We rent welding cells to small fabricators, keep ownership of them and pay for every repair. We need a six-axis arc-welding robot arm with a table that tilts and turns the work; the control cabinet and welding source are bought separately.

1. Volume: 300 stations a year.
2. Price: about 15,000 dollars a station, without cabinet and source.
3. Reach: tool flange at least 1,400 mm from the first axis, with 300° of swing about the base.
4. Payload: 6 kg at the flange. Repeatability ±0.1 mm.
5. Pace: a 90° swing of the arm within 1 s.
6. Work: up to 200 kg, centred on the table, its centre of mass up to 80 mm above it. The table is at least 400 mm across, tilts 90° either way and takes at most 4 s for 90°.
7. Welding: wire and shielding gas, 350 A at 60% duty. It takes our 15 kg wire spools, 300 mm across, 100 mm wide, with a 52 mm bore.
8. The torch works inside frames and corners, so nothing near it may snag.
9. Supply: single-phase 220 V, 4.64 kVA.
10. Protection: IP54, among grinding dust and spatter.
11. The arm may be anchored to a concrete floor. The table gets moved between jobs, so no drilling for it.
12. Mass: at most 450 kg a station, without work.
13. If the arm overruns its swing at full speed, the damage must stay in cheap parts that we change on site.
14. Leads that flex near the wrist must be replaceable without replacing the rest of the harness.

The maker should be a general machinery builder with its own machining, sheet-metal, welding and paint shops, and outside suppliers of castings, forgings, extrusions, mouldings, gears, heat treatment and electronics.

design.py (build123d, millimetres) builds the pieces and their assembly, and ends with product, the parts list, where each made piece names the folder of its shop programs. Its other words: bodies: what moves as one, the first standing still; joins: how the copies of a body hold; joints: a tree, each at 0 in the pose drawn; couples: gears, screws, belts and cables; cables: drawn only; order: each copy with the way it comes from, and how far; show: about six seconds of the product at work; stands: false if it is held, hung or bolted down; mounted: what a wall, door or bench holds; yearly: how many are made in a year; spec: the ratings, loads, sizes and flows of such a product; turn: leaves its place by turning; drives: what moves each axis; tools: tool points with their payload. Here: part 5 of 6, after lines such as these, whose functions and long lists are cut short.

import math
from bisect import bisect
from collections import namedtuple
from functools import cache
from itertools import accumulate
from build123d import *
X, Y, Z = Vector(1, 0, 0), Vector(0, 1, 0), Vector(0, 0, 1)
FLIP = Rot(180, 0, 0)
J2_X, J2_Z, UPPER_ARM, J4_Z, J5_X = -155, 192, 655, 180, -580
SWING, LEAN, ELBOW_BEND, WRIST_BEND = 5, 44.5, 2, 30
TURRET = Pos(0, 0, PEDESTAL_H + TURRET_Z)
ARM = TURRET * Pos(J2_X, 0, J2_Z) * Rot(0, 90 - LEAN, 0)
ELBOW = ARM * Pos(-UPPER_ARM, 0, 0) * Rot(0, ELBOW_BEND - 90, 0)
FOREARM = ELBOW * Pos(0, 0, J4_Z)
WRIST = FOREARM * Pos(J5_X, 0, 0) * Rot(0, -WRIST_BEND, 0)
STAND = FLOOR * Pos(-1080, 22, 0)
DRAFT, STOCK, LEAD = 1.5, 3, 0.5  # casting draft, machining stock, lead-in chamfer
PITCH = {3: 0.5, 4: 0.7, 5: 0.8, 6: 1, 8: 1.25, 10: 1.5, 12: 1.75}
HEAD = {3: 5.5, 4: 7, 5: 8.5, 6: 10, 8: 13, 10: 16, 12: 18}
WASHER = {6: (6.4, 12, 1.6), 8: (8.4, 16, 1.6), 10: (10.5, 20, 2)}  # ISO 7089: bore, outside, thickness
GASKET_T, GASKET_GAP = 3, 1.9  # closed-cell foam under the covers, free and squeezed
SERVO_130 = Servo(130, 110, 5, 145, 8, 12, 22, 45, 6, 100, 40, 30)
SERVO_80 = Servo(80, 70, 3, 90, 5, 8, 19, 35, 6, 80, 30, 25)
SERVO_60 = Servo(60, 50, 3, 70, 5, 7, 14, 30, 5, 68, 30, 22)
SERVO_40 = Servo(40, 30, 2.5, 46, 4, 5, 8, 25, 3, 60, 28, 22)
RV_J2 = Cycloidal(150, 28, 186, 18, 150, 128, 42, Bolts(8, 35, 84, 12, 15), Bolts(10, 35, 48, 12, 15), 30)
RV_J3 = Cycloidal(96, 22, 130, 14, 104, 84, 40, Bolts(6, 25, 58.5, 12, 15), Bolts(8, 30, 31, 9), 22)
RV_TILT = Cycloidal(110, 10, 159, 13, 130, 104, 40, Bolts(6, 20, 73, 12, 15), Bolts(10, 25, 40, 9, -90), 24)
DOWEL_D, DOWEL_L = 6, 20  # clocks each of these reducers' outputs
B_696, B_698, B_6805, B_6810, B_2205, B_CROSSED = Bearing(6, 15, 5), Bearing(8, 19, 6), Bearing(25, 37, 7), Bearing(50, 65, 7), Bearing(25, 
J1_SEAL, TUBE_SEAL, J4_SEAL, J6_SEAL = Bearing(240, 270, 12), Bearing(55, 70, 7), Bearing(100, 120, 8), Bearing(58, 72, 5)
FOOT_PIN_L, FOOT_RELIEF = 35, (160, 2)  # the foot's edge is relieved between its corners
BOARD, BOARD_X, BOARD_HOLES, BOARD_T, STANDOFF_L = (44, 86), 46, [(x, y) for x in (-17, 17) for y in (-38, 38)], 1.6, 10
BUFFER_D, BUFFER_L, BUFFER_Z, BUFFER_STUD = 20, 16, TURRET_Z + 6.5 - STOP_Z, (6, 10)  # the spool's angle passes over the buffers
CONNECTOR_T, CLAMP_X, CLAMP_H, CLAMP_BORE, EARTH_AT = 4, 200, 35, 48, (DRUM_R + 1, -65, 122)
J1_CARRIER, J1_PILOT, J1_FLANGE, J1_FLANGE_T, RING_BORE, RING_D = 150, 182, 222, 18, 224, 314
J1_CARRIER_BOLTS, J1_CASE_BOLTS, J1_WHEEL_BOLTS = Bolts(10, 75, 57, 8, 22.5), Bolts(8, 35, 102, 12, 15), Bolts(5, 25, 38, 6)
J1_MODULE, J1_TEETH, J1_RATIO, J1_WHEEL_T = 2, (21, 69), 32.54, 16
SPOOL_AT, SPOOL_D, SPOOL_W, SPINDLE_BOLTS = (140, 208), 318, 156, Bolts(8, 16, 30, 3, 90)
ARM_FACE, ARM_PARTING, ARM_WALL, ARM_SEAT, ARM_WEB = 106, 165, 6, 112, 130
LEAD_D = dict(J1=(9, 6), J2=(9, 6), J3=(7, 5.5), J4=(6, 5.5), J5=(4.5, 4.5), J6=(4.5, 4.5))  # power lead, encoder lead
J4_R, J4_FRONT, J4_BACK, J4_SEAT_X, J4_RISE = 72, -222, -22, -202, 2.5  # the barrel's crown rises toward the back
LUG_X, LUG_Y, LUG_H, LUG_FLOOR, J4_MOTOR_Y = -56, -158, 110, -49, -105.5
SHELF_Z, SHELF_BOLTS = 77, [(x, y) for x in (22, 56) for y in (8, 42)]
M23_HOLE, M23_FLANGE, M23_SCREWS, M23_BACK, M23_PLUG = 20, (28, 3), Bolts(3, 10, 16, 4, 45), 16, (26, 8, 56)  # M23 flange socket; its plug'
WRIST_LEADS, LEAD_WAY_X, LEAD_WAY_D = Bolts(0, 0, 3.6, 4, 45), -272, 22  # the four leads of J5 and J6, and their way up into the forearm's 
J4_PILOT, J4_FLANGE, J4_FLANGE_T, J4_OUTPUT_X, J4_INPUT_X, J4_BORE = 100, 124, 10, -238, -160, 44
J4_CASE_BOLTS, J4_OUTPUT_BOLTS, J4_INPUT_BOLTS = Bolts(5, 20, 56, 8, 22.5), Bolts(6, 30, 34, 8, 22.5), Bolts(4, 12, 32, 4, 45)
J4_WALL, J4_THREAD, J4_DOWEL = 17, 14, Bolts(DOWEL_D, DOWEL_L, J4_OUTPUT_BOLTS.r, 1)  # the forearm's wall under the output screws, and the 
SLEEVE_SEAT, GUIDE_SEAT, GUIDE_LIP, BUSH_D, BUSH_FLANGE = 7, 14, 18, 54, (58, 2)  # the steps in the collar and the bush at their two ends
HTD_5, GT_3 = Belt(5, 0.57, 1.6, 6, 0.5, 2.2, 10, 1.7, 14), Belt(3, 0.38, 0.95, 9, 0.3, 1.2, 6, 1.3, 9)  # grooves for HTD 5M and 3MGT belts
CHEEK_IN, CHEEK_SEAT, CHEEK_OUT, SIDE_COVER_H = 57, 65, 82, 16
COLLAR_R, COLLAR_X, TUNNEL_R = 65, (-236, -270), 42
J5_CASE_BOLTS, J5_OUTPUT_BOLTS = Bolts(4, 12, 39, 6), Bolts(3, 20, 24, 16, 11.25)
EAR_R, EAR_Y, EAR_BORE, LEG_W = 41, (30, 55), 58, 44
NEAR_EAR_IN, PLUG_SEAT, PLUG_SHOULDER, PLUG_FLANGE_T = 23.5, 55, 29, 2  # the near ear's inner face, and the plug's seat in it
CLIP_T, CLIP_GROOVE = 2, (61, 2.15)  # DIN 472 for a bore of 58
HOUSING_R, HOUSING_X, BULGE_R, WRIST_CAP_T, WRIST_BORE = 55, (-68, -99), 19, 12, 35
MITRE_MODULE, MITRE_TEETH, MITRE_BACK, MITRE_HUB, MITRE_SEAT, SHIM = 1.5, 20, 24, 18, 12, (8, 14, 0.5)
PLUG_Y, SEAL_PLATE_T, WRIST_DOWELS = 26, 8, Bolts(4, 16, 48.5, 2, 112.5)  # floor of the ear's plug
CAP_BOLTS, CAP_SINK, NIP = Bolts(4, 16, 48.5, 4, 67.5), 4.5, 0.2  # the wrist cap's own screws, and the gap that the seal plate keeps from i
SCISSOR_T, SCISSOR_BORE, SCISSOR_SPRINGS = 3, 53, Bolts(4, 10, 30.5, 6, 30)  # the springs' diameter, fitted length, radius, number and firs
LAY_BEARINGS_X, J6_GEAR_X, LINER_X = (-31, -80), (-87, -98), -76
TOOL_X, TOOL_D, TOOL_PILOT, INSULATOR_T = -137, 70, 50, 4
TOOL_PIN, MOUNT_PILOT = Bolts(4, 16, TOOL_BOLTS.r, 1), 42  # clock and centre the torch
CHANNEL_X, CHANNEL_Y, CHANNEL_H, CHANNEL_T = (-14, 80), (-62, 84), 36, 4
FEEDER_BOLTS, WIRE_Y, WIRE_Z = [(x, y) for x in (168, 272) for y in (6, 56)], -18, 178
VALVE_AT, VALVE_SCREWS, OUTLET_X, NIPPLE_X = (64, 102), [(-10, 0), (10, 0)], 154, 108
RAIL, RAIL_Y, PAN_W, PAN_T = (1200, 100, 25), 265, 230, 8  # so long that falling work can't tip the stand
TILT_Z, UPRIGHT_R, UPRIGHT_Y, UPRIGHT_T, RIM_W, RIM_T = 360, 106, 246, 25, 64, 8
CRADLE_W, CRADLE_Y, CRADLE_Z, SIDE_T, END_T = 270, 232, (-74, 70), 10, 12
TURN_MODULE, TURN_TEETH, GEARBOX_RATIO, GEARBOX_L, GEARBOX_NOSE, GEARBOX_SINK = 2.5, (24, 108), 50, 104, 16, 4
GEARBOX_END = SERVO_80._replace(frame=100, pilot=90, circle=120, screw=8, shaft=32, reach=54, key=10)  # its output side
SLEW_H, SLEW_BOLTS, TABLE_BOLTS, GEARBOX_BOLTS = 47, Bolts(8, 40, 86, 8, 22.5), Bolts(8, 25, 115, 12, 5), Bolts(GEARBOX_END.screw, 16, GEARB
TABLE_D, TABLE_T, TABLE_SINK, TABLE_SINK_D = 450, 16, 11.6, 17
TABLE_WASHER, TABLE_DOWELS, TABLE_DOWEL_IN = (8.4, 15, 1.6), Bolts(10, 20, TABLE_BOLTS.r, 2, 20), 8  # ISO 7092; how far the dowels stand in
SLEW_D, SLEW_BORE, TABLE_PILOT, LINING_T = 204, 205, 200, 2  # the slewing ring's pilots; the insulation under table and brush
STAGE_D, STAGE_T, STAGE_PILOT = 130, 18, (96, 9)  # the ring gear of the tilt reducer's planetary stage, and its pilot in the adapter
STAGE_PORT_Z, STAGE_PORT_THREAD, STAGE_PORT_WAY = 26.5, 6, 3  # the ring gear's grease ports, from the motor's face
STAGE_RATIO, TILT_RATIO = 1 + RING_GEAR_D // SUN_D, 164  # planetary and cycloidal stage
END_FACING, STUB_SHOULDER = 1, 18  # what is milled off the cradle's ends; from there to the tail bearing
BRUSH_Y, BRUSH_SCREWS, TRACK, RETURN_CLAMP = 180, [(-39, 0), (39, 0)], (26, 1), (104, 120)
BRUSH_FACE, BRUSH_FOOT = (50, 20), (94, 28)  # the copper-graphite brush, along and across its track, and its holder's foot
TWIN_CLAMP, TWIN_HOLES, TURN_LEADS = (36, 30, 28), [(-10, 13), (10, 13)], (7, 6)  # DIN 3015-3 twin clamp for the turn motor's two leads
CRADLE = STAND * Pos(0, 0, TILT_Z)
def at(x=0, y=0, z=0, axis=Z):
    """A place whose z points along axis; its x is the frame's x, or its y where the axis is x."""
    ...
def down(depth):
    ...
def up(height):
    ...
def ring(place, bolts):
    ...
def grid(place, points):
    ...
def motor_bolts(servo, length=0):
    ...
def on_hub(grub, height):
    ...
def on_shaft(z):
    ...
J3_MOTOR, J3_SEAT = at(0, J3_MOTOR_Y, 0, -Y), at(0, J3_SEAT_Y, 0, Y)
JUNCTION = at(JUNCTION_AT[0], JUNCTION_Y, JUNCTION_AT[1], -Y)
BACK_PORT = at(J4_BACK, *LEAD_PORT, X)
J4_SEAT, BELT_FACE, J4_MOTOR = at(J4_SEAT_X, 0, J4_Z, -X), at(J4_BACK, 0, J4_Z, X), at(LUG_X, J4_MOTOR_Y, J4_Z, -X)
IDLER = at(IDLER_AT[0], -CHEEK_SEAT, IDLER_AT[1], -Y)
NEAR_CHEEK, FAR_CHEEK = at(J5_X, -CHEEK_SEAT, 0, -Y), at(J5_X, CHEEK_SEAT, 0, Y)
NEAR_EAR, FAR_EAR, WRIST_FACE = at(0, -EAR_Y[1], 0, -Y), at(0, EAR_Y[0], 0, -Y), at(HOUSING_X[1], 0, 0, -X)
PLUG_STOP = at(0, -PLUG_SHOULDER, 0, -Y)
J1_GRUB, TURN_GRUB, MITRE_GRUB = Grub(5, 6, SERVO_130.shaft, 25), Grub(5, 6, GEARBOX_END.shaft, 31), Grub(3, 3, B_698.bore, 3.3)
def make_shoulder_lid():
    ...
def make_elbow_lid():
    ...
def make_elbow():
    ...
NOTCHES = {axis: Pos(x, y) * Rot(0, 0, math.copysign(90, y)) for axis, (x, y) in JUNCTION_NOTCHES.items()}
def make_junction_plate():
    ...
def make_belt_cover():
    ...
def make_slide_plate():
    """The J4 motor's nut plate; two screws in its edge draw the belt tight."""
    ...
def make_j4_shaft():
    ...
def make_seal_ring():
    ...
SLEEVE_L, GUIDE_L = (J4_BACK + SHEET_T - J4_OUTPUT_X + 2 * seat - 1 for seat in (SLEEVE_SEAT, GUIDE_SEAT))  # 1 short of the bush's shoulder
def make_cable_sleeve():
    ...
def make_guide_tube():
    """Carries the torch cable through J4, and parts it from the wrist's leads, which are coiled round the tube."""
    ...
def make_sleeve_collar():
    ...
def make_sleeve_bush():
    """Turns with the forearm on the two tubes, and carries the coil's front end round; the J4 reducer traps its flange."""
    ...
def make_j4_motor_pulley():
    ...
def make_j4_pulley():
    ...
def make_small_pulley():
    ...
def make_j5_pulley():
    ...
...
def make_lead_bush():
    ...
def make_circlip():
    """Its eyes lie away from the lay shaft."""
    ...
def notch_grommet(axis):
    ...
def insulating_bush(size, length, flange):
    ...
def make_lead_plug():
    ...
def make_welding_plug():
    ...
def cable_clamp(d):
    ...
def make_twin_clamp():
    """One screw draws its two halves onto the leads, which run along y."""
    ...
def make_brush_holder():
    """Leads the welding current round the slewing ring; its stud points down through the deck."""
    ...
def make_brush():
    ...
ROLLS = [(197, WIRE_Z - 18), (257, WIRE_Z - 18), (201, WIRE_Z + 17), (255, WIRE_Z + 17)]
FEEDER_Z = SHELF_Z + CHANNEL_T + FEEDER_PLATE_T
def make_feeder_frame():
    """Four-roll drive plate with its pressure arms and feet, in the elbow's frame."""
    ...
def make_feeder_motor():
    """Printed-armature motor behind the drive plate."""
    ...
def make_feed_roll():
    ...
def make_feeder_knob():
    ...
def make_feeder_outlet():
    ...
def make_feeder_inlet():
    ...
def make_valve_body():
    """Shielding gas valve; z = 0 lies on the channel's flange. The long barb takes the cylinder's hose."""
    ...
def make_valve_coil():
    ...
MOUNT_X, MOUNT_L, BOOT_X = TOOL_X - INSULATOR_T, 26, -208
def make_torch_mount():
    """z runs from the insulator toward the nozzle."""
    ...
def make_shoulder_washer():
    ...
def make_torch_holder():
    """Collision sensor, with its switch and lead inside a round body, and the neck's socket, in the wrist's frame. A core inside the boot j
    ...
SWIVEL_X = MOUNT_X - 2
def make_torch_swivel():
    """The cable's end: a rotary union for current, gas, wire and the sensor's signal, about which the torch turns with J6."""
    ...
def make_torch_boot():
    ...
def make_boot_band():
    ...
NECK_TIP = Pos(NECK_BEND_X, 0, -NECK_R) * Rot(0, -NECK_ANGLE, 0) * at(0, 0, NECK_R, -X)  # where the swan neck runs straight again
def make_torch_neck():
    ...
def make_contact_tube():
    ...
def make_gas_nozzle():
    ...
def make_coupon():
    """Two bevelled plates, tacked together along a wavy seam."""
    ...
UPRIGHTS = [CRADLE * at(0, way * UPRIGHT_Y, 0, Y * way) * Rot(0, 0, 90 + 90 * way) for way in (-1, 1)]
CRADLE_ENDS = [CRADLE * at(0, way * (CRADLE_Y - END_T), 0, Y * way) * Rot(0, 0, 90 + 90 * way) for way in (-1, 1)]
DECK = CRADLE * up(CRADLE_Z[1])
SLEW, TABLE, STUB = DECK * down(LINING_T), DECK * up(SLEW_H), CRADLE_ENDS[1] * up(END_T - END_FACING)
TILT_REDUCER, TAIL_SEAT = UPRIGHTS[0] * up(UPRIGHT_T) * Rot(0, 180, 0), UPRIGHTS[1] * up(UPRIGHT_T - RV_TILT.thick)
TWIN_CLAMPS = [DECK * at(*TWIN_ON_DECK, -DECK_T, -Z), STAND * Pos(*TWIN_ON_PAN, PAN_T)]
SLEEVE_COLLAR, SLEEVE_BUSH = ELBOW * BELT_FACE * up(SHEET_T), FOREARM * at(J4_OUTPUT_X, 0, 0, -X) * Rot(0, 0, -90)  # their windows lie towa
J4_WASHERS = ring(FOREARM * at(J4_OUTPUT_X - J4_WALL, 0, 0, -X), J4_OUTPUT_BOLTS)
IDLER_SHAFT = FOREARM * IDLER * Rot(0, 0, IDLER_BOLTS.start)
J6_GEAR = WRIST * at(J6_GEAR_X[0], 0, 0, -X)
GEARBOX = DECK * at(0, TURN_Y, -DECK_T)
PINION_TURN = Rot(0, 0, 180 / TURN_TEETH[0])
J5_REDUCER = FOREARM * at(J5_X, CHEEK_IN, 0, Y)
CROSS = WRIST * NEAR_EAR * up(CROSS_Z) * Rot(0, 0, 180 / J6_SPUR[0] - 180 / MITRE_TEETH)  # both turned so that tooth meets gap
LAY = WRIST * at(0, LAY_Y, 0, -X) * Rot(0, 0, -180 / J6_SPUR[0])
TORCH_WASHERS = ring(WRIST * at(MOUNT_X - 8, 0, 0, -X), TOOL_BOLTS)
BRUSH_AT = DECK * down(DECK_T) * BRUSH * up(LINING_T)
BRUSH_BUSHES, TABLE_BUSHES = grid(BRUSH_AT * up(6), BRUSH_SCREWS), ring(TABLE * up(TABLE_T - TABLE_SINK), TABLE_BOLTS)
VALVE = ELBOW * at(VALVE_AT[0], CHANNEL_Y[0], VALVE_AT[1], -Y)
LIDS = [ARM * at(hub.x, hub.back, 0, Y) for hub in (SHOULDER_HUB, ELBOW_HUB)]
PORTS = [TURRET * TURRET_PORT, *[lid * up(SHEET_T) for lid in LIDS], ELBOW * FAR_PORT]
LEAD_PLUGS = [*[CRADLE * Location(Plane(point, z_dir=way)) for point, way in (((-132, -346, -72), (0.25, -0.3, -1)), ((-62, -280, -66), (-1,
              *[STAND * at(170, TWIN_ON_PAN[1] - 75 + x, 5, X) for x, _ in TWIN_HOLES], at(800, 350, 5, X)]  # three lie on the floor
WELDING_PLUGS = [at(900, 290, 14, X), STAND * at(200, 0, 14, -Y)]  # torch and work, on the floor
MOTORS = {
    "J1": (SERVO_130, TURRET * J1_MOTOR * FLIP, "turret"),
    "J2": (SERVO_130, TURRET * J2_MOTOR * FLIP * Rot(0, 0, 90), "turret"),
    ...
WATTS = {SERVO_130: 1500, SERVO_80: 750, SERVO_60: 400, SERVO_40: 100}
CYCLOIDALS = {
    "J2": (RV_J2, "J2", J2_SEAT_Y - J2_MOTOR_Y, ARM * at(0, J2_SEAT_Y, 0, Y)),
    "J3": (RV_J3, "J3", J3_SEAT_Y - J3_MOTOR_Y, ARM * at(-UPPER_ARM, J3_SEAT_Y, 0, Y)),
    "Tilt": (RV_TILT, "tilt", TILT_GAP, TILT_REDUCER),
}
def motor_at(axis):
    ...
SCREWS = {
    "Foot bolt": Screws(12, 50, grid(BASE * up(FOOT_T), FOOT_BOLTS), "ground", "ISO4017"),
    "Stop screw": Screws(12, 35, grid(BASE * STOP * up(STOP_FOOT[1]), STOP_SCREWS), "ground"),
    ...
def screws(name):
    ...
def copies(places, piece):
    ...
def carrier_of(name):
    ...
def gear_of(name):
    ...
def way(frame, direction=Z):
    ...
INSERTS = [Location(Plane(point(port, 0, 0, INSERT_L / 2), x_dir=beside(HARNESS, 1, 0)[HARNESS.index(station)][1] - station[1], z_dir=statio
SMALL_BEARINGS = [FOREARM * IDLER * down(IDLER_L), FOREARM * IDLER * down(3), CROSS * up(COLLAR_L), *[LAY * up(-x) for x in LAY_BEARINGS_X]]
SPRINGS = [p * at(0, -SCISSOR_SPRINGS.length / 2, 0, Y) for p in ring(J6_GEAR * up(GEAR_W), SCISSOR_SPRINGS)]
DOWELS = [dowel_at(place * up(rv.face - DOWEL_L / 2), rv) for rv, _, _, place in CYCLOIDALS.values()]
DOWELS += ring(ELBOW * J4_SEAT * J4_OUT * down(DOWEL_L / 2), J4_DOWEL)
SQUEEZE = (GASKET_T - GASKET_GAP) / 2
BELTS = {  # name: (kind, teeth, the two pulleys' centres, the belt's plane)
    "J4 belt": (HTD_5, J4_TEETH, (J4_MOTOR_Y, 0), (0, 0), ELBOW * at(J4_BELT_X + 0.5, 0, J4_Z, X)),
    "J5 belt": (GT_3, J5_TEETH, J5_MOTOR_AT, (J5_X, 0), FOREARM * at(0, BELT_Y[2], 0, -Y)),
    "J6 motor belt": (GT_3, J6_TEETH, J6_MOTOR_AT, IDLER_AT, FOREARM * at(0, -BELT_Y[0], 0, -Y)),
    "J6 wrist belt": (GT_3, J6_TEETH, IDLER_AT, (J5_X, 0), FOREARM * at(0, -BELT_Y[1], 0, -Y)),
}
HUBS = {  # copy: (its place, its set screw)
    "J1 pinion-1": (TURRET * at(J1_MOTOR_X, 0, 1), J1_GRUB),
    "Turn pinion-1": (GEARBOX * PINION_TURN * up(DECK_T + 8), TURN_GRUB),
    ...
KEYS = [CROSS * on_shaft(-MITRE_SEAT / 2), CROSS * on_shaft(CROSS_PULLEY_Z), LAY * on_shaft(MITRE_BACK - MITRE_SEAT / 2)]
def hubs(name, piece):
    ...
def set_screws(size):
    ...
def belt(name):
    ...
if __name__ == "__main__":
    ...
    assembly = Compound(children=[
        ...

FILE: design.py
        *screws("J3 output screw"),  # J3 output screw
        *copies(DOWELS, dowel(DOWEL_D, DOWEL_L)),  # Output dowel
        LIDS[0] * make_shoulder_lid(),  # Shoulder lid-1
        LIDS[1] * make_elbow_lid(),  # Elbow lid-1
        *screws("Lid screw"),  # Lid screw
        *copies(PORTS, make_gland()),  # Gland
        *copies(INSERTS[:2], gland_insert(ARM_LEADS)),  # Shoulder insert
        *copies(INSERTS[2:], gland_insert(ARM_LEADS[:-1])),  # Elbow insert
        *screws("Turret gland screw"),  # Turret gland screw
        *screws("Arm gland screw"),  # Arm gland screw
        *screws("Elbow gland screw"),  # Elbow gland screw
        ELBOW * BACK_PORT * make_wrist_socket(),  # Wrist socket-1
        *screws("Wrist socket screw"),  # Wrist socket screw
        ELBOW * BACK_PORT * make_wrist_plug(),  # Wrist plug-1
        ELBOW * make_elbow(),  # Elbow-1
        ELBOW * J3_SEAT * cycloidal_case(RV_J3),  # J3 reducer case-1
        carrier_of("J3"),  # J3 reducer carrier-1
        gear_of("J3"),  # J3 input gear-1
        *screws("J3 gear screw"),  # J3 gear screw
        ELBOW * J3_SEAT * down(6) * o_ring(RV_J3.pilot),  # J3 O-ring-1
        *screws("J3 case screw"),  # J3 case screw
        *screws("J3 motor screw"),  # J3 motor screw
        *screws("J3 grease plug"),  # J3 grease plug
        ELBOW * JUNCTION * make_junction_plate(),  # Junction plate-1
        ELBOW * JUNCTION * NOTCHES["J3"] * notch_grommet("J3"),  # J3 grommet-1
        ELBOW * JUNCTION * NOTCHES["J4"] * notch_grommet("J4"),  # J4 grommet-1
        *screws("Junction screw"),  # Junction screw
        *screws("Access plug"),  # Access plug
        ELBOW * J4_SEAT * make_j4_case(),  # J4 reducer case-1
        ELBOW * J4_SEAT * make_j4_output(),  # J4 reducer output-1
        ELBOW * J4_SEAT * make_j4_input(),  # J4 wave generator-1
        ELBOW * J4_SEAT * down(6) * o_ring(J4_PILOT),  # J4 O-ring-1
        *screws("J4 case screw"),  # J4 case screw
        ELBOW * J4_SEAT * J4_IN * make_j4_shaft(),  # J4 shaft-1
        *screws("J4 shaft screw"),  # J4 shaft screw
        ELBOW * at(LUG_FLOOR, 0, J4_Z, -X) * inner_ring(B_6810),  # Bearing 6810 inner-1
        ELBOW * at(LUG_FLOOR, 0, J4_Z, -X) * outer_ring(B_6810),  # Bearing 6810 outer-1
        ELBOW * at(J4_FRONT, 0, J4_Z, -X) * make_seal_ring(),  # Seal ring-1
        ELBOW * at(J4_FRONT, 0, J4_Z, -X) * lip_seal(J4_SEAL),  # J4 seal-1
        ELBOW * at(LUG_FLOOR, J4_MOTOR_Y, J4_Z, X) * make_slide_plate(),  # Slide plate-1
        *screws("J4 motor screw"),  # J4 motor screw
        *screws("Tension screw"),  # Tension screw
        *hubs("J4 motor pulley", make_j4_motor_pulley()),  # J4 motor pulley
        *hubs("J4 pulley", make_j4_pulley()),  # J4 pulley
        belt("J4 belt"),  # J4 belt-1
        ELBOW * BELT_FACE * make_belt_cover(),  # Belt cover-1
        *screws("Belt cover screw"),  # Belt cover screw
        SLEEVE_COLLAR * make_sleeve_collar(),  # Sleeve collar-1
        SLEEVE_COLLAR * up(SLEEVE_SEAT - SLEEVE_L) * make_cable_sleeve(),  # Cable sleeve-1
        SLEEVE_COLLAR * up(GUIDE_SEAT - GUIDE_L) * make_guide_tube(),  # Guide tube-1
        *screws("Collar screw"),  # Collar screw
        ELBOW * up(SHELF_Z) * make_feeder_channel(),  # Feeder channel-1
        ELBOW * up(SHELF_Z + CHANNEL_T) * make_feeder_plate(),  # Feeder plate-1
        *screws("Shelf screw"),  # Shelf screw
        ELBOW * make_feeder_frame(),  # Feeder frame-1
        ELBOW * make_feeder_motor(),  # Feeder motor-1
        *copies([ELBOW * at(x, WIRE_Y + 5, z, -Y) for x, z in ROLLS], make_feed_roll()),  # Feed roll
        ELBOW * at(176, WIRE_Y + 11, 238, -X) * make_feeder_knob(),  # Feeder knob-1
        ELBOW * at(OUTLET_X, WIRE_Y, WIRE_Z, -X) * make_feeder_outlet(),  # Feeder outlet-1
        ELBOW * at(300, WIRE_Y, WIRE_Z, X) * make_feeder_inlet(),  # Feeder inlet-1
        *screws("Feeder screw"),  # Feeder screw
        VALVE * make_valve_body(),  # Gas valve-1
        VALVE * make_valve_coil(),  # Gas valve coil-1
        *screws("Valve screw"),  # Valve screw
        FOREARM * make_forearm(),  # Forearm-1
        SLEEVE_BUSH * make_sleeve_bush(),  # Sleeve bush-1
        *copies(J4_WASHERS, ring_of(*WASHER[6])),  # J4 washer
        *screws("J4 output screw"),  # J4 output screw
        FOREARM * Pos(LEAD_WAY_X, 0, TUNNEL_R - 2) * make_lead_bush(),  # Lead bush-1
        J5_REDUCER * make_j5_case(),  # J5 reducer case-1
        WRIST * at(0, CHEEK_IN, 0, Y) * make_j5_output(),  # J5 reducer output-1
        J5_REDUCER * make_j5_input(),  # J5 wave generator-1
        *screws("J5 case screw"),  # J5 case screw
        *copies([motor_at("J5"), motor_at("J6")], make_motor_plate()),  # Motor plate
        *screws("J5 motor screw"),  # J5 motor screw
        *screws("J6 motor screw"),  # J6 motor screw
        *screws("J5 plate screw"),  # J5 plate screw
        *screws("J6 plate screw"),  # J6 plate screw
        *hubs("Small pulley", make_small_pulley()),  # Small pulley
        *hubs("J5 pulley", make_j5_pulley()),  # J5 pulley
        *hubs("Large pulley", make_large_pulley()),  # Large pulley
        belt("J5 belt"),  # J5 belt-1
        belt("J6 motor belt"),  # J6 motor belt-1
        belt("J6 wrist belt"),  # J6 wrist belt-1
        FOREARM * IDLER * make_idler_seat(),  # Idler seat-1
        IDLER_SHAFT * make_idler_shaft(),  # Idler shaft-1
        IDLER_SHAFT * on_shaft(IDLER_KEY[0]) * parallel_key(IDLER_KEY[1]),  # Idler key-1
        IDLER_SHAFT * FLIP * up(IDLER_END) * ring_of(*END_WASHER),  # Idler washer-1
        *screws("Idler end screw"),  # Idler end screw
        *screws("Idler screw"),  # Idler screw
        *copies(SMALL_BEARINGS, inner_ring(B_698)),  # Bearing 698 inner
        *copies(SMALL_BEARINGS, outer_ring(B_698)),  # Bearing 698 outer
        FOREARM * NEAR_CHEEK * make_cheek_cap(),  # Cheek cap-1
        FOREARM * NEAR_CHEEK * up(LEAD) * inner_ring(B_6805),  # Bearing 6805 inner-1
        FOREARM * NEAR_CHEEK * up(LEAD) * outer_ring(B_6805),  # Bearing 6805 outer-1
        *screws("Cheek cap screw"),  # Cheek cap screw
        *copies([FOREARM * at(0, y, 0, -Y) * down(SQUEEZE) for y in (-CHEEK_OUT, CHEEK_OUT + GASKET_GAP)], make_side_gasket()),  # Side gasket
        FOREARM * at(0, -CHEEK_OUT - GASKET_GAP, 0, -Y) * make_near_cover(),  # Near cover-1
        FOREARM * at(0, CHEEK_OUT + GASKET_GAP, 0, Y) * make_far_cover(),  # Far cover-1
        *screws("Near cover screw"),  # Near cover screw
        *screws("Far cover screw"),  # Far cover screw
        WRIST * make_yoke(),  # Yoke-1
        *screws("Yoke screw"),  # Yoke screw
        *screws("Gear grease plug"),  # Gear grease plug
        WRIST * at(0, -PLUG_Y, 0, -Y) * make_ear_plug(),  # Ear plug-1
        WRIST * at(0, -PLUG_Y - PLUG_RING_Z, 0, -Y) * o_ring(PLUG_SEAT),  # Plug O-ring-1
        WRIST * PLUG_STOP * up(PLUG_FLANGE_T) * make_circlip(),  # Circlip-1
        CROSS * up(CROSS_TAIL_Z) * FLIP * inner_ring(B_696),  # Bearing 696 inner-1
        CROSS * up(CROSS_TAIL_Z) * FLIP * outer_ring(B_696),  # Bearing 696 outer-1
        WRIST * NEAR_EAR * make_trunnion(),  # Trunnion-1
        *screws("Trunnion screw"),  # Trunnion screw
        CROSS * make_cross_shaft(),  # Cross shaft-1
        *hubs("Mitre gear", make_mitre_gear()),  # Mitre gear
        *copies(KEYS, parallel_key(SHORT_KEY)),  # Key
        LAY * make_lay_shaft(),  # Lay shaft-1
        *copies([CROSS, LAY * up(MITRE_BACK)], ring_of(*SHIM)),  # Shim
        LAY * up(MITRE_BACK + SHIM[2]) * make_gear_spacer(),  # Gear spacer-1
        LAY * up(B_698.width - LAY_BEARINGS_X[0]) * make_lay_spacer(),  # Lay spacer-1
        LAY * up(B_698.width - LAY_BEARINGS_X[0]) * make_lay_sleeve(),  # Lay sleeve-1
        *screws("Sleeve screw"),  # Sleeve screw
        J6_GEAR * make_hollow_gear(),  # Hollow gear-1
        J6_GEAR * up(GEAR_W) * make_scissor_gear(),  # Scissor gear-1
        *copies(SPRINGS, make_scissor_spring()),  # Scissor spring
        WRIST * WRIST_FACE * inner_ring(B_CROSSED),  # Crossed roller inner-1
        WRIST * WRIST_FACE * outer_ring(B_CROSSED),  # Crossed roller outer-1
        WRIST * WRIST_FACE * up(B_CROSSED.width + 1) * lip_seal(J6_SEAL),  # J6 seal-1
        WRIST * WRIST_FACE * make_wrist_cap(),  # Wrist cap-1
        *copies(ring(WRIST * WRIST_FACE * down(WRIST_DOWELS.length / 2), WRIST_DOWELS), dowel(*WRIST_DOWELS[:2])),  # Wrist dowel
        *screws("Cap fixing screw"),  # Cap fixing screw
        WRIST * WRIST_FACE * up(WRIST_CAP_T + NIP) * make_seal_plate(),  # Seal plate-1
        *screws("Wrist cap screw"),  # Wrist cap screw
        *screws("J6 grease plug"),  # J6 grease plug
        WRIST * at(FLANGE_X, 0, 0, -X) * make_tool_flange(),  # Tool flange-1
        *screws("Flange screw"),  # Flange screw
        WRIST * at(LINER_X, 0, 0, -X) * make_wrist_liner(),  # Wrist liner-1
        WRIST * at(TOOL_X, 0, 0, -X) * make_insulator(),  # Insulator-1
        *copies(ring(WRIST * at(TOOL_X + (TOOL_PIN.length - INSULATOR_T) / 2, 0, 0, -X), TOOL_PIN), dowel(*TOOL_PIN[:2])),  # Torch dowel
        WRIST * at(MOUNT_X, 0, 0, -X) * make_torch_mount(),  # Torch mount-1
        *copies(TORCH_WASHERS, make_shoulder_washer()),  # Shoulder washer
        *screws("Torch screw"),  # Torch screw
        WRIST * make_torch_holder(),  # Torch holder-1
        WRIST * at(SWIVEL_X, 0, 0, -X) * make_torch_swivel(),  # Torch swivel-1
        WRIST * at(BOOT_X, 0, 0, -X) * make_torch_boot(),  # Torch boot-1
        WRIST * at(BOOT_X - 3, 0, 0, -X) * make_boot_band(),  # Boot band-1
        WRIST * make_torch_neck(),  # Torch neck-1
        WRIST * NECK_TIP * make_contact_tube(),  # Contact tube-1
        WRIST * NECK_TIP * make_gas_nozzle(),  # Gas nozzle-1
        *copies([STAND * Pos(0, y) for y in (-RAIL_Y, RAIL_Y)], make_rail()),  # Rail
        STAND * make_pan(),  # Pan-1
        *copies(UPRIGHTS, make_upright()),  # Upright
        *copies(UPRIGHTS, make_rim()),  # Rim
        *copies([STAND * Pos(0, way * (UPRIGHT_Y + UPRIGHT_T + SILL[1] / 2), RAIL[2]) for way in (-1, 1)], make_sill()),  # Sill
        TILT_REDUCER * cycloidal_case(RV_TILT),  # Tilt reducer case-1
        carrier_of("Tilt"),  # Tilt reducer carrier-1
        motor_at("tilt") * make_tilt_input_gear(),  # Tilt input gear-1
        motor_at("tilt") * make_tilt_planet_carrier(),  # Tilt planet carrier-1
        motor_at("tilt") * make_tilt_ring_gear(),  # Tilt ring gear-1
        motor_at("tilt") * make_tilt_sun_gear(),  # Tilt sun gear-1
        *screws("Tilt gear screw"),  # Tilt gear screw
        TILT_REDUCER * down(6) * o_ring(RV_TILT.pilot),  # Tilt O-ring-1
        TILT_REDUCER * down(STAGE_T + 6) * o_ring(STAGE_PILOT[0]),  # Adapter O-ring-1
        TILT_REDUCER * FLIP * up(STAGE_T) * make_motor_adapter(),  # Motor adapter-1
        *screws("Tilt case screw"),  # Tilt case screw
        *screws("Adapter screw"),  # Adapter screw
        *screws("Tilt motor screw"),  # Tilt motor screw
        *screws("Tilt grease plug"),  # Tilt grease plug
        *copies(LEAD_PLUGS, make_lead_plug()),  # Lead plug
        *copies(WELDING_PLUGS, make_welding_plug()),  # Welding plug
        *copies([CRADLE * at(x, 0, 0, X) for x in (-CRADLE_W / 2, CRADLE_W / 2 - SIDE_T)], make_cradle_side()),  # Cradle side
        *copies(CRADLE_ENDS, make_cradle_end()),  # Cradle end
        DECK * down(DECK_T) * make_deck(),  # Deck-1
        *screws("Tilt output screw"),  # Tilt output screw
        STUB * make_stub_axle(),  # Stub axle-1
        *screws("Stub axle screw"),  # Stub axle screw
        TAIL_SEAT * make_bearing_housing(),  # Bearing housing-1
        STUB * up(STUB_SHOULDER) * inner_ring(B_2205),  # Bearing 2205 inner-1
        STUB * up(STUB_SHOULDER) * outer_ring(B_2205),  # Bearing 2205 outer-1
        *screws("Housing screw"),  # Housing screw
        GEARBOX * make_gearbox_case(),  # Gearbox case-1
        GEARBOX * PINION_TURN * make_gearbox_output(),  # Gearbox output-1
        *hubs("Gearbox input", make_gearbox_input()),  # Gearbox input
        *screws("Gearbox screw"),  # Gearbox screw
        *screws("Turn motor screw"),  # Turn motor screw
        *hubs("Turn pinion", make_turn_pinion()),  # Turn pinion

        *set_screws(3),  # Set screw M3
        *set_screws(4),  # Set screw M4
        *set_screws(5),  # Set screw M5
        BRUSH_AT * down(LINING_T) * make_brush_pad(),  # Brush pad-1
        *copies(BRUSH_BUSHES, insulating_bush(6, 7.5, HEAD[6] + 1.6)),  # Brush bush
        BRUSH_AT * make_brush_holder(),  # Brush holder-1
        BRUSH_AT * make_brush(),  # Brush-1
        *screws("Brush screw"),  # Brush screw
        DECK * at(*RETURN_CLAMP, -DECK_T, -Z) * Rot(0, 0, 90) * cable_clamp(14),  # Return clamp-1
        *screws("Return clamp screw"),  # Return clamp screw
        *copies(TWIN_CLAMPS, make_twin_clamp()),  # Lead clamp
        *screws("Deck clamp screw"),  # Deck clamp screw
        *screws("Pan clamp screw"),  # Pan clamp screw
        SLEW * make_slewing_inner(),  # Slewing ring inner-1
        SLEW * make_slewing_gear(),  # Slewing ring gear-1
        *screws("Slewing ring screw"),  # Slewing ring screw
        TABLE * down(LINING_T) * make_table_lining(),  # Table lining-1
        TABLE * make_table(),  # Table-1
        *copies(ring(TABLE * up(TABLE_DOWEL_IN - TABLE_DOWELS.length), TABLE_DOWELS), dowel(*TABLE_DOWELS[:2])),  # Table dowel
        *copies(TABLE_BUSHES, insulating_bush(TABLE_BOLTS.size, 6, TABLE_SINK_D - 0.4)),  # Table bush
        *copies([p * up(LINING_T) for p in TABLE_BUSHES], ring_of(*TABLE_WASHER)),  # Table washer
        *screws("Table screw"),  # Table screw
        DECK * Pos(4, -9, SLEW_H + TABLE_T) * Rot(0, 0, -3) * make_coupon(),  # Coupon-1
    ])


# ---------------------------------------------------------------- the product

RED, RUST, BLACK, GLOSS = "#d62f3a paint", "#a32f16 paint", "#1d1e20 paint", "#0c0c0d plastic"
IRON, A356, S235, ALLOY, SHAFT, GEAR = "cast iron", "aluminium A356", "mild steel S235", "aluminium 6061-T6", "alloy steel 42CrMo4", "case-hardening steel 16MnCr5"
S355, DUCTILE = "structural steel S355", "ductile iron"
# The A356 castings come from the foundry solution treated, quenched and aged to T6 (yield 165 MPa or more), and are machined after that.
MADE = {
    (S235, BLACK): ["Floor plate", "Column", "Top plate", "Connector plate", "Spool angle", "Spool arm", "Shoulder lid", "Elbow lid", "Junction plate", "Belt cover",
                    "Feeder channel", "Feeder plate", "Rail", "Pan", "Cradle side", "Cradle end", "Deck", "Table"],
    (S235, RUST): ["Upright", "Rim", "Sill"],
    (S235, RED): ["Zero block"],
    (S235, "zinc steel"): ["Slide plate", "Motor plate"],
    (S235, "blackened steel"): ["Lay sleeve"],
    (S355, "blackened steel"): ["Stop post"],
    ("spring steel", "steel"): ["Scissor spring"],
    ("foam", "black rubber"): ["Hood gasket", "Cap gasket", "Side gasket"],
    ("stainless steel 304", "stainless steel"): ["Zero plate", "Cable sleeve", "Guide tube"],
    (IRON, "#2a2b2d paint"): ["Base"],
    (DUCTILE, RED): ["Turret"],
    (A356, BLACK): ["J1 ring"],
    (A356, RED): ["Upper arm", "Elbow", "Forearm", "Yoke"],
    ("ABS", GLOSS): ["Shoulder cap", "Motor hood", "Near cover", "Far cover"],
    (GEAR, "steel"): ["J1 wheel", "J1 pinion", "Lay shaft", "Hollow gear", "Scissor gear"],
    (GEAR, "blackened steel"): ["Turn pinion"],
    (SHAFT, "steel"): ["Cable tube", "J4 shaft", "Idler shaft", "Idler seat", "Cross shaft", "Trunnion", "Stub axle"],
    (SHAFT, "blackened steel"): ["Tool flange"],
    (ALLOY, "aluminium"): ["J4 motor pulley", "J4 pulley", "Small pulley", "J5 pulley", "Large pulley", "Cheek cap", "Ear plug", "Gear spacer", "Lay spacer",
                           "Motor adapter", "Bearing housing"],
    (ALLOY, BLACK): ["Seal ring", "Wrist cap", "Seal plate"],
    ("acetal (POM)", "black plastic"): ["Sleeve collar", "Sleeve bush", "Wrist liner"],
    ("phenolic laminate", "#d9b06a plastic"): ["Insulator", "Table lining", "Brush pad"],
    ("FR4", "green plastic"): ["Battery board"],
}


def bought(name, grams, finish="steel", **more):
    return dict(bought=name, grams=grams, finish=finish, **more)


def seal(size):
    return bought(f"lip seal {size.bore}x{size.outside}x{size.width}", round(size.bore * size.width / 25), "black rubber", material="rubber NBR")


def sealed_bearing(number, size, grams, suffix):
    """Greased for life; clearance C3 where both rings are pressed."""
    name = f"sealed ball bearing {number}-{suffix}, {size.bore}x{size.outside}x{size.width}"
    return {f"Bearing {number} {side}": bought(name, round(grams * share)) for side, share in (("inner", 0.35), ("outer", 0.65))}


def reducer_name(rv, ratio, extra=""):
    return f"cycloidal reducer {rv.flange} mm, {ratio}:1, with main bearings{extra} and input gear"


def cycloidal(axis, rv, name, grams, gear_grams, **case):
    return {f"{axis} reducer case": bought(name, 0.4 * grams, **case), f"{axis} input gear": bought(name, gear_grams),
            f"{axis} reducer carrier": bought(name, 0.6 * grams, threads=threads_of(ring(up(rv.face), rv.output_bolts), rv.output_bolts.size, 20)),
            f"{axis} O-ring": {"bought": f"ORING {rv.pilot - 3}x2"}}


def servo_name(servo):
    return f"AC servo motor 220 V {WATTS[servo]} W, 3000 rpm, with shaft seal, 24 V brake and absolute encoder"


def servo_pieces(servo, grams):
    name = servo_name(servo)
    shares = (("Stator", 0.55, "#17181a paint"), ("Rotor", 0.22, "steel"), ("Brake", 0.17, "#17181a paint"), ("Encoder", 0.06, "#232426 plastic"))
    tapped = {"Rotor": dict(threads=threads_of(*shaft_thread(servo)))}
    return {f"{part} {WATTS[servo]} W": bought(name, round(grams * share), finish, **tapped.get(part, {})) for part, share, finish in shares}


def belt_name(name):
    kind, counts, a, b, _ = BELTS[name]
    length = kind.pitch * round(belt_length(kind, counts, math.dist(a, b)) / kind.pitch)
    return f"timing belt HTD {length}-5M-{kind.width}" if kind is HTD_5 else f"timing belt GT3 {length}-3MGT-{kind.width}"


J1_UNIT, J4_UNIT, J5_UNIT = f"hollow cycloidal reducer 222 mm, {J1_RATIO}:1, with main bearings", f"hollow strain wave reducer size 32, 50:1, wide bore of {J4_BORE} mm", "strain wave reducer size 17, 50:1"
TILT_UNIT = reducer_name(RV_TILT, STAGE_RATIO * TILT_RATIO, f", {STAGE_RATIO}:1 planetary input stage")
GEARBOX_UNIT = f"planetary gearbox {GEARBOX_END.frame} mm, {GEARBOX_RATIO}:1, 160 N m, with taper roller bearings for 9 kN"
SLEW_UNIT = f"slewing bearing with outer teeth, module {TURN_MODULE}, {TURN_TEETH[1]} teeth"
FEEDER, TORCH, SPOOL_UNIT = "four-roll MIG feed unit with gear motor 24 V 80 W, on insulating feet", "robot MIG torch 350 A with built-in collision sensor, its lead inside, and endless rotary union", "covered spool holder D300 with hub brake, loaded with 15 kg"
BRUSH_UNIT = "spring-loaded welding earth brush 400 A, copper-graphite {}x{}".format(*BRUSH_FACE)
pieces = {name: dict(folder=name.lower().replace(" ", "_"), material=material, finish=finish) for (material, finish), names in MADE.items() for name in names}
pieces |= {name: {"bought": f"{s.standard} M{s.size}x{s.length}"} for name, s in SCREWS.items()}
for name, kind in SCREWS.items():
    pieces[name]["finish"] = "blackened steel" if name in ("Foot bolt", "Table screw", "Gearbox screw", "Tilt motor screw", "Adapter screw", "Stop screw") or kind.length > 30 and "case" in name else "zinc steel"
pieces |= {name: {"bought": standard} for name, standard in (
    ("Foot nut", "ISO4032 M12"), ("Spool arm nut", "ISO4032 M8"), ("J2 washer", "ISO7089 M10"), ("J3 washer", "ISO7089 M8"),
    ("J4 washer", "ISO7089 M6"), ("Spool arm washer", "ISO7089 M8"), ("Plug O-ring", f"ORING {PLUG_SEAT - 3}x2"), ("Adapter O-ring", f"ORING {STAGE_PILOT[0] - 3}x2"),
    ("Output dowel", f"ISO2338 {DOWEL_D}x{DOWEL_L}"), ("Wrist dowel", f"ISO2338 {WRIST_DOWELS.size}x{WRIST_DOWELS.length}"),
    ("Standoff", f"STANDOFF M3x{STANDOFF_L}"), ("J1 O-ring", f"ORING {J1_PILOT - 3}x2"), ("J4 O-ring", f"ORING {J4_PILOT - 3}x2"))}
pieces |= {f"Set screw M{grub.size}": {"bought": f"ISO4026 M{grub.size}x{grub.length}"} for _, grub in HUBS.values()}
pieces |= {f"Bearing 696 {side}": {"bought": "BEARING 696"} for side in ("inner", "outer")}
pieces |= sealed_bearing(698, B_698, 7, "2RS C3") | sealed_bearing(6805, B_6805, 22, "2RS") | sealed_bearing(6810, B_6810, 52, "2RS C3")
pieces |= servo_pieces(SERVO_130, 7000) | servo_pieces(SERVO_80, 3300) | servo_pieces(SERVO_60, 1700) | servo_pieces(SERVO_40, 650)
pieces |= {"J4 end shield": bought(servo_name(SERVO_60), 30, "#17181a paint"), "Tilt end shield": bought(servo_name(SERVO_60), 30, "aluminium")}
pieces |= cycloidal("J2", RV_J2, reducer_name(RV_J2, 121), 8900, 400) | cycloidal("J3", RV_J3, reducer_name(RV_J3, 81), 3800, 350)
pieces |= cycloidal("Tilt", RV_TILT, TILT_UNIT, 5400, 70, finish=RUST, threads=[thread for tapped in TILT_THREADS for thread in threads_of(*tapped)])
pieces |= {"Tilt ring gear": bought(TILT_UNIT, 1050, "blackened steel", threads=threads_of(TILT_PORTS, 6, STAGE_PORT_THREAD)),
           "Tilt sun gear": bought(TILT_UNIT, 120), "Tilt planet carrier": bought(TILT_UNIT, 220)}
pieces |= {name: bought(belt_name(name), 15, "black rubber", material="rubber CR") for name in BELTS}
pieces |= {
    "J1 reducer case": bought(J1_UNIT, 6000), "J1 reducer carrier": bought(J1_UNIT, 7400),
    "J1 reducer sun": bought(J1_UNIT, 1200, threads=threads_of(ring(Pos(), J1_WHEEL_BOLTS), 5, 12)),
    "J4 reducer case": bought(J4_UNIT, 1000), "J4 reducer output": bought(J4_UNIT, 900, threads=threads_of(ring(J4_OUT, J4_OUTPUT_BOLTS), 6, J4_THREAD)),
    "J4 wave generator": bought(J4_UNIT, 500, threads=threads_of(ring(J4_IN, J4_INPUT_BOLTS), 4, 9)),
    "J5 reducer case": bought(J5_UNIT, 380, RED, threads=threads_of(ring(Pos(), J5_CASE_BOLTS), 4, 5)),
    "J5 reducer output": bought(J5_UNIT, 220, RED, threads=threads_of(ring(J5_OUT, J5_OUTPUT_BOLTS), 3, 5.5)), "J5 wave generator": bought(J5_UNIT, 100),
    "Gearbox case": bought(GEARBOX_UNIT, 2800, BLACK, threads=threads_of(ring(FLIP * up(GEARBOX_L), motor_bolts(SERVO_80)), 5, 14)
                           + threads_of(ring(Pos(), GEARBOX_BOLTS), GEARBOX_BOLTS.size, GEARBOX_END.flange)),
    "Gearbox output": bought(GEARBOX_UNIT, 1300), "Gearbox input": bought(GEARBOX_UNIT, 500, threads=threads_of([on_hub(GEARBOX_GRUB, 12)], GEARBOX_GRUB.size, 12)),
    "Slewing ring inner": bought(SLEW_UNIT, 4900, "blackened steel"),
    "Slewing ring gear": bought(SLEW_UNIT, 8400, "blackened steel", threads=threads_of(ring(up(SLEW_H), TABLE_BOLTS), 8, 18)),
    "Crossed roller inner": bought("crossed roller bearing 50x80x13", 100), "Crossed roller outer": bought("crossed roller bearing 50x80x13", 190),
    "Bearing 2205 inner": bought("sealed self-aligning ball bearing 2205, 25x52x18", 60), "Bearing 2205 outer": bought("sealed self-aligning ball bearing 2205, 25x52x18", 100),
    "Mitre gear": bought(f"carburised and ground mitre bevel gear, module {MITRE_MODULE}, {MITRE_TEETH} teeth, bore 8 with keyway", 36, threads=threads_of([on_hub(MITRE_GRUB, 5)], MITRE_GRUB.size, 5)),
    "Shim": bought("shim washer DIN 988 8x14, 0.3 to 0.7 as measured", 0.4), "Idler washer": bought("large washer ISO 7093, 4.3x12x1", 0.8),
    "Foot pin": bought(f"slotted spring pin ISO 8752 8x{FOOT_PIN_L}", 8, "zinc steel"), "Torch dowel": bought("zirconia ceramic dowel pin 4x16", 1.2, "white plastic", material="ceramic"),
    "Wear sleeve": bought("shaft wear sleeve 235x240x16, hardened and plunge ground", 230),
    "Key": bought(f"parallel key DIN 6885 A 3x3x{SHORT_KEY}", 0.5), "Idler key": bought(f"parallel key DIN 6885 A 3x3x{IDLER_KEY[1]}", 1),
    "J1 seal": seal(J1_SEAL), "Tube seal": seal(TUBE_SEAL), "J4 seal": seal(J4_SEAL), "J6 seal": seal(J6_SEAL),
    "Anchor": bought("wedge anchor for concrete, 12 mm, with washer and nut", 60, "zinc steel"),
    "Stop buffer": bought(f"polyurethane buffer {BUFFER_D}x{BUFFER_L} on a steel M{BUFFER_STUD[0]} stud", 12, "black rubber",
                          threads=[{"male": True, "d": BUFFER_STUD[0], "pitch": PITCH[BUFFER_STUD[0]], "from": [0, 0, 0], "to": [0, 0, -BUFFER_STUD[1]]}]),
    "Gland": bought("split flange gland with swivel for corrugated conduit NW 23, IP 65", 14, "black plastic", material="PA6"),
    "Shoulder insert": bought("slit gland insert with nine holes", 8, "black rubber", material="rubber EPDM"),
    "Elbow insert": bought("slit gland insert with eight holes", 8, "black rubber", material="rubber EPDM"),
    **{f"{axis} grommet": bought("slit edge grommet 18 for leads of {} and {} mm".format(*LEAD_D[axis]), 3, "black rubber", material="rubber EPDM") for axis in NOTCHES},
    "Lead bush": bought("slit rubber bush 22 for four leads", 3, "black rubber", material="rubber EPDM"),
    "Harness insert": bought(f"slit clamp insert {CLAMP_BORE} with thirteen holes", 24, "black rubber", material="rubber EPDM"),
    "Wrist socket": bought("keyed M23 flange socket, 26 contacts, 7 A 250 V, IP 67", 45, "zinc steel",
                           threads=[{"male": True, "d": 23, "pitch": 1, "from": [0, 0, M23_PLUG[1]], "to": [0, 0, M23_PLUG[1] + 10]}]),
    "Wrist plug": bought("keyed M23 plug with a gland for four leads, 26 contacts, 7 A 250 V, IP 67", 80, "black plastic",
                         threads=[{"male": False, "d": 23, "pitch": 1, "from": [0, 0, M23_PLUG[1]], "to": [0, 0, M23_PLUG[1] + 10]}]),
    "Circlip": bought(f"internal circlip DIN 472 {EAR_BORE}x{CLIP_T}", 11, "blackened steel", material="spring steel", flexible=True),
    "Socket": bought("keyed heavy-duty socket, size 10B, 42 contacts and earth, 10 A 250 V", 190, "grey paint"),
    "Lead plug": bought("keyed plug with latch, 15 A", 5, "white plastic", material="PA6"),
    "Welding plug": bought("welding cable plug 35-50 mm2, 400 A", 120, "black rubber"),
    "Brush holder": bought(BRUSH_UNIT, 400, "brass"), "Brush": bought(BRUSH_UNIT, 220, "copper"),
    "Harness clamp": bought(f"two-piece bundle clamp {CLAMP_BORE} mm with M6 foot", 50, "zinc steel", threads=threads_of([FLIP], 6, 10)),
    "Lead clamp": bought("twin cable clamp DIN 3015-3 with cover plate, for {} and {} mm".format(*TURN_LEADS), 40, "black plastic", material="PA6"),
    "Return clamp": bought("rubber-lined cable clamp 14 mm with M6 foot", 30, "zinc steel", threads=threads_of([FLIP], 6, 10)),
    "Earth lug": bought("ring terminal M6 for 2.5 mm2", 2, "brass"), "Toothed washer": bought("toothed lock washer DIN 6798 A 6.4", 0.4, "zinc steel"),
    "Shoulder washer": bought("insulating shoulder washer for M4", 0.2, "#d9b06a plastic", material="PPS-GF40"),
    "Table bush": bought("insulating shoulder washer for M8, glass-epoxy G11", 0.9, "black plastic", material="FR4"),
    "Table screw": bought(f"low-head socket cap screw DIN 7984 M{TABLE_BOLTS.size}x{TABLE_BOLTS.length}", 12, "blackened steel",
                          threads=[{"male": True, "d": TABLE_BOLTS.size, "pitch": PITCH[TABLE_BOLTS.size], "from": [0, 0, 0], "to": [0, 0, -TABLE_BOLTS.length]}]),
    "Table washer": bought("hardened washer ISO 7092, 8.4x15x1.6", 1.5, "blackened steel"),
    "Table dowel": bought(f"insulating dowel pin {TABLE_DOWELS.size}x{TABLE_DOWELS.length}, glass-epoxy G11", 3, "#d9b06a plastic", material="FR4"),
    "Brush bush": bought("insulating shoulder washer for M6", 0.5, "black plastic", material="PPS-GF40"),
    "Spool holder": bought(SPOOL_UNIT, 1100, "#242527 plastic", threads=threads_of(ring(FLIP, SPINDLE_BOLTS._replace(start=-SPINDLE_BOLTS.start)), 8, 14)),
    "Spool lid": bought(SPOOL_UNIT, 500, "#242527 plastic"), "Wire spool": bought(SPOOL_UNIT, 15700, "copper"),
    "Feeder frame": bought(FEEDER, 1400, "aluminium", threads=threads_of([at(x, y, FEEDER_Z, -Z) for x, y in FEEDER_BOLTS], 6, 12)),
    "Feeder motor": bought(FEEDER, 1500, "aluminium"), "Feed roll": bought(FEEDER, 80), "Feeder knob": bought(FEEDER, 60, "black plastic"),
    "Feeder outlet": bought(FEEDER, 220, "brass"), "Feeder inlet": bought(FEEDER, 30, "black plastic"),
    "Gas valve": bought("solenoid gas valve 24 V 5 W", 110, "brass", threads=threads_of(grid(FLIP, VALVE_SCREWS), 4, 8)),
    "Gas valve coil": bought("solenoid gas valve 24 V 5 W", 80, "black plastic"),
    "Torch mount": bought("torch flange for hollow wrists", 200, BLACK, threads=[{"male": False, "d": 28, "pitch": 1.5, "from": [0, 0, MOUNT_L], "to": [0, 0, 12]}]),
    "Torch holder": bought(TORCH, 450, "#3a3b3e plastic", threads=[{"male": True, "d": 28, "pitch": 1.5, "from": [MOUNT_X - MOUNT_L, 0, 0], "to": [MOUNT_X - MOUNT_L + 10, 0, 0]}]),
    "Torch boot": bought(TORCH, 80, "black plastic"), "Torch swivel": bought(TORCH, 140, "brass"),
    "Boot band": bought(TORCH, 10, "stainless steel"), "Torch neck": bought(TORCH, 150, "black plastic"), "Contact tube": bought(TORCH, 70, "brass"), "Gas nozzle": bought(TORCH, 50, "chrome"),
    "Coupon": bought("steel test coupon 264x108x13", 2600, "#8d857e paint", material=S235, prop=True),
}


def one(*names):
    return [name if name[-1].isdigit() and "-" in name[-3:] else f"{name}-1" for name in names]


def each(name, count=None):
    return [f"{name}-{k + 1}" for k in range(count or len(SCREWS[name].places))]


def motor(axis, *parts):
    servo = MOTORS[axis][0]
    number = [name for name, m in MOTORS.items() if m[0] is servo].index(axis) + 1
    parts = parts or ("Stator", "Rotor", "Brake", "Encoder")
    return [f"{part} {WATTS[servo]} W-{number}" for part in parts] + one(f"{axis.capitalize()} end shield") * (servo is SERVO_60 and "Brake" in parts)


def bearing(name, number=1):
    return [f"{name} inner-{number}", f"{name} outer-{number}"]


def grub_of(hub):
    size = HUBS[hub][1].size
    return f"Set screw M{size}-{[copy for copy, (_, grub) in HUBS.items() if grub.size == size].index(hub) + 1}"


FEEDER_PARTS = one("Feeder frame", "Feeder motor", "Feeder knob", "Feeder outlet", "Feeder inlet") + each("Feed roll", 4)
TORCH_PARTS = one("Torch holder", "Torch boot", "Boot band", "Torch neck", "Contact tube", "Gas nozzle")
SPOOL_PARTS, VALVE_PARTS = one("Spool holder", "Wire spool", "Spool lid"), one("Gas valve", "Gas valve coil")
J2_WASHERS, J3_WASHERS, SPRING_PARTS = each("J2 washer", RV_J2.output_bolts.count), each("J3 washer", RV_J3.output_bolts.count), each("Scissor spring", SCISSOR_SPRINGS.count)
bodies = {
    "ground": one("Floor plate"),
    "turret": one("Turret", "J1 ring", "J1 reducer case", "J1 O-ring", "Tube seal", "Motor hood", "J2 reducer case", "J2 O-ring", "Shoulder cap", "Zero block", "Zero plate",
                  "Spool angle", "Spool arm", "Gland", "Shoulder insert", "Wear sleeve", "Hood gasket", "Cap gasket") + each("Spool arm nut", 2) + each("Spool arm washer", 2) + SPOOL_PARTS,
    "upper arm": one("Upper arm", "J2 reducer carrier", "J3 reducer carrier", "Shoulder lid", "Elbow lid", "Shoulder insert-2", "Elbow insert", "Earth lug-2", "Toothed washer-2")
    + J2_WASHERS + J3_WASHERS + each("Output dowel", 2) + [f"{n}-{k}" for n in ("Zero block", "Zero plate", "Gland") for k in (2, 3)],
    "elbow": one("Elbow", "J3 reducer case", "J3 O-ring", "Junction plate", "J4 reducer case", "J4 O-ring", "Bearing 6810 outer", "Seal ring", "J4 seal", "Slide plate", "J4 belt",
                 "Belt cover", "Sleeve collar", "Cable sleeve", "Guide tube", "Feeder channel", "Feeder plate", "Gland-4", "Elbow insert-2", "J3 grommet", "J4 grommet", "Zero plate-4")
    + one("Wrist socket", "Wrist plug") + FEEDER_PARTS + VALVE_PARTS,
    "forearm": one("Forearm", "J4 reducer output", "J5 reducer case", "J5 belt", "J6 motor belt", "J6 wrist belt", "Idler seat", "Cheek cap", "Bearing 6805 outer", "Near cover", "Far cover")
    + one("Lead bush", "Sleeve bush", "Output dowel-4") + each("J4 washer", J4_OUTPUT_BOLTS.count) + each("Side gasket", 2) + each("Motor plate", 2) + each("Bearing 698 outer", 2),
    "wrist": one("Yoke", "J5 reducer output", "Ear plug", "Trunnion", "Bearing 6805 inner", "Crossed roller outer", "J6 seal", "Wrist cap", "Seal plate", "Lay sleeve", "Bearing 696 outer",
                 "Plug O-ring", "Circlip", "Torch swivel") + each("Bearing 698 outer", 5)[2:] + each("Wrist dowel", 2),
    "flange": one("Tool flange", "Hollow gear", "Crossed roller inner", "Wrist liner", "Insulator", "Torch mount", "Torch dowel", "Scissor gear") + each("Shoulder washer", 6)
    + SPRING_PARTS + TORCH_PARTS,
    "cradle": one("Deck", "Tilt reducer carrier", "Stub axle", "Bearing 2205 inner", "Gearbox case", "Slewing ring inner", "Brush holder", "Brush", "Return clamp")
    + each("Cradle side", 2) + each("Cradle end", 2) + each("Brush bush", 2) + one("Brush pad", "Output dowel-3", "Lead clamp-1"),
    "table": one("Table", "Slewing ring gear", "Table lining", "Coupon") + each("Table bush", TABLE_BOLTS.count) + each("Table washer", TABLE_BOLTS.count) + each("Table dowel", 2),
    "J1 wheel": one("J1 wheel", "J1 reducer sun"),
    "J4 shaft": one("J4 shaft", "J4 wave generator", "Bearing 6810 inner", "J4 pulley"),
    "J5 input": one("J5 wave generator", "J5 pulley"),
    "J6 idler": one("Idler shaft", "Idler key", "Idler washer", "Large pulley-1", "Small pulley-3") + each("Bearing 698 inner", 2),
    "J6 cross shaft": one("Cross shaft", "Key-1", "Key-2", "Large pulley-2", "Mitre gear-1", "Shim-1", "Bearing 698 inner-3", "Bearing 696 inner"),
    "J6 lay shaft": one("Lay shaft", "Key-3", "Gear spacer", "Lay spacer", "Mitre gear-2", "Shim-2") + each("Bearing 698 inner", 5)[3:],
    "tilt stage": one("Tilt planet carrier", "Tilt input gear"),
    "turn pinion": one("Turn pinion", "Gearbox output"),
}
ON_ROTOR = dict(J1="J1 pinion", J2="J2 input gear", J3="J3 input gear", J4="J4 motor pulley", J5="Small pulley-1", J6="Small pulley-2", tilt="Tilt sun gear", turn="Gearbox input")
for axis, (_, _, link) in MOTORS.items():
    bodies[link] += motor(axis, "Stator", "Brake", "Encoder")
    bodies[f"{axis} rotor"] = motor(axis, "Rotor") + one(ON_ROTOR[axis])
for name, group in SCREWS.items():
    bodies[group.link] += each(name)
for members in bodies.values():
    members += [grub_of(copy) for copy in members if copy in HUBS]


def joined(kind, *pairs):
    return [[*one(a, b), kind] for a, b in pairs]


GLAND_INSERTS = each("Shoulder insert", 2) + each("Elbow insert", 2)
joins = joined("weld", ("Column", "Floor plate"), ("Column", "Top plate"), ("Pan", "Rail-1"), ("Pan", "Rail-2"),  # MAG fillet welds
               *[(f"{a}-{k}", f"{b}-{k}") for k in (1, 2) for a, b in (("Upright", "Rail"), ("Rim", "Upright"), ("Sill", "Upright"))],
               *[(f"Cradle side-{a}", f"Cradle end-{b}") for a in (1, 2) for b in (1, 2)], ("Deck", "Cradle side-1"), ("Deck", "Cradle side-2"))
joins += joined("press", ("Cable tube", "Base"), ("J1 seal", "Base"), ("Tube seal", "Turret"), ("J4 seal", "Seal ring"), ("Seal ring", "Elbow"), ("J6 seal", "Seal plate"),
                *zip(GLAND_INSERTS, each("Gland", 4)), ("Harness insert", "Harness clamp"), ("Lead bush", "Forearm"), ("Wear sleeve", "J1 ring"),
                ("Cable sleeve", "Sleeve collar"), ("Guide tube", "Sleeve collar"), ("Sleeve bush", "Forearm"), ("Wrist liner", "Tool flange"), *[(pin, "Top plate") for pin in each("Foot pin", 2)],
                *[(pin, "Yoke") for pin in each("Wrist dowel", 2)], *[(pin, f"{name} reducer carrier") for pin, name in zip(each("Output dowel", 3), CYCLOIDALS)],
                ("Output dowel-4", "J4 reducer output"), *[(pin, "Slewing ring gear") for pin in each("Table dowel", 2)], *[(standoff, "Connector plate") for standoff in each("Standoff", 4)])
joins += joined("glue", *[(f"{axis} grommet", "Junction plate") for axis in NOTCHES])  # by the plate's liquid gasket
joins += joined("glue", ("Wear sleeve", "J1 ring"))  # pressed on with retaining compound, which also seals its milled seat against the grease
for name, number, shaft, housing in (("Bearing 6810", 1, "J4 shaft", "Elbow"), ("Crossed roller", 1, "Hollow gear", "Wrist cap"), ("Bearing 698", 3, "Cross shaft", "Trunnion"),
                                     *[("Bearing 698", k, "Idler shaft", "Idler seat") for k in (1, 2)]):
    joins += joined("press", *zip(bearing(name, number), (shaft, housing)))
joins += joined("press", ("Bearing 6805 inner", "Trunnion"), ("Bearing 2205 inner", "Stub axle"), ("Bearing 696 inner", "Cross shaft"))  # their outer rings float
joins += joined("press", ("Bearing 698 outer-4", "Yoke"), ("Bearing 698 outer-5", "Yoke"))  # their inner rings are shut in between the lay shaft's collar and its gear
joins += joined("rests", ("Coupon", "Table"))


def hinge(name, on, moves, frame, axis=Z, limits=None):
    return dict(name=name, type="hinge", on=on, moves=moves, at=frame.position, axis=way(frame, axis), **({"range": limits} if limits else {}))

joints = [
    hinge("J1", "ground", "turret", TURRET, Z, [SWING - 165, SWING + 165]),
    hinge("J2", "turret", "upper arm", ARM * Pos(0, ARM_FACE, 0), Y, [LEAN - 100, LEAN + 70]),
    hinge("J3", "upper arm", "elbow", ELBOW * Pos(0, ARM_FACE, 0), Y, [-80 - ELBOW_BEND, 80 - ELBOW_BEND]),
    hinge("J4", "elbow", "forearm", FOREARM * Pos(J4_OUTPUT_X, 0, 0), X, [-150, 150]),
    hinge("J5", "forearm", "wrist", WRIST, Y, [WRIST_BEND - 110, WRIST_BEND + 110]),
    hinge("J6", "wrist", "flange", WRIST * Pos(FLANGE_X, 0, 0), X, [-360, 360]),
    hinge("tilt", "ground", "cradle", CRADLE, Y, [-90, 90]),
    hinge("turn", "cradle", "table", DECK, Z, [-360, 360]),
    *[hinge(f"{axis} rotor", link, f"{axis} rotor", place) for axis, (_, place, link) in MOTORS.items()],
    hinge("J1 wheel", "turret", "J1 wheel", TURRET),
    hinge("J4 shaft", "elbow", "J4 shaft", ELBOW * J4_SEAT, -Z),
    hinge("J5 input", "forearm", "J5 input", J5_REDUCER),
    hinge("J6 idler", "forearm", "J6 idler", FOREARM * IDLER),
    hinge("J6 cross shaft", "wrist", "J6 cross shaft", CROSS),
    hinge("J6 lay shaft", "wrist", "J6 lay shaft", LAY * up(-LAY_BEARINGS_X[0])),
    hinge("tilt stage", "ground", "tilt stage", TILT_REDUCER),
    hinge("turn pinion", "cradle", "turn pinion", GEARBOX),
]


def couple(follows, drive, a, b, **how):
    return dict(follows=follows, drive=drive, between=one(a, b), **how)
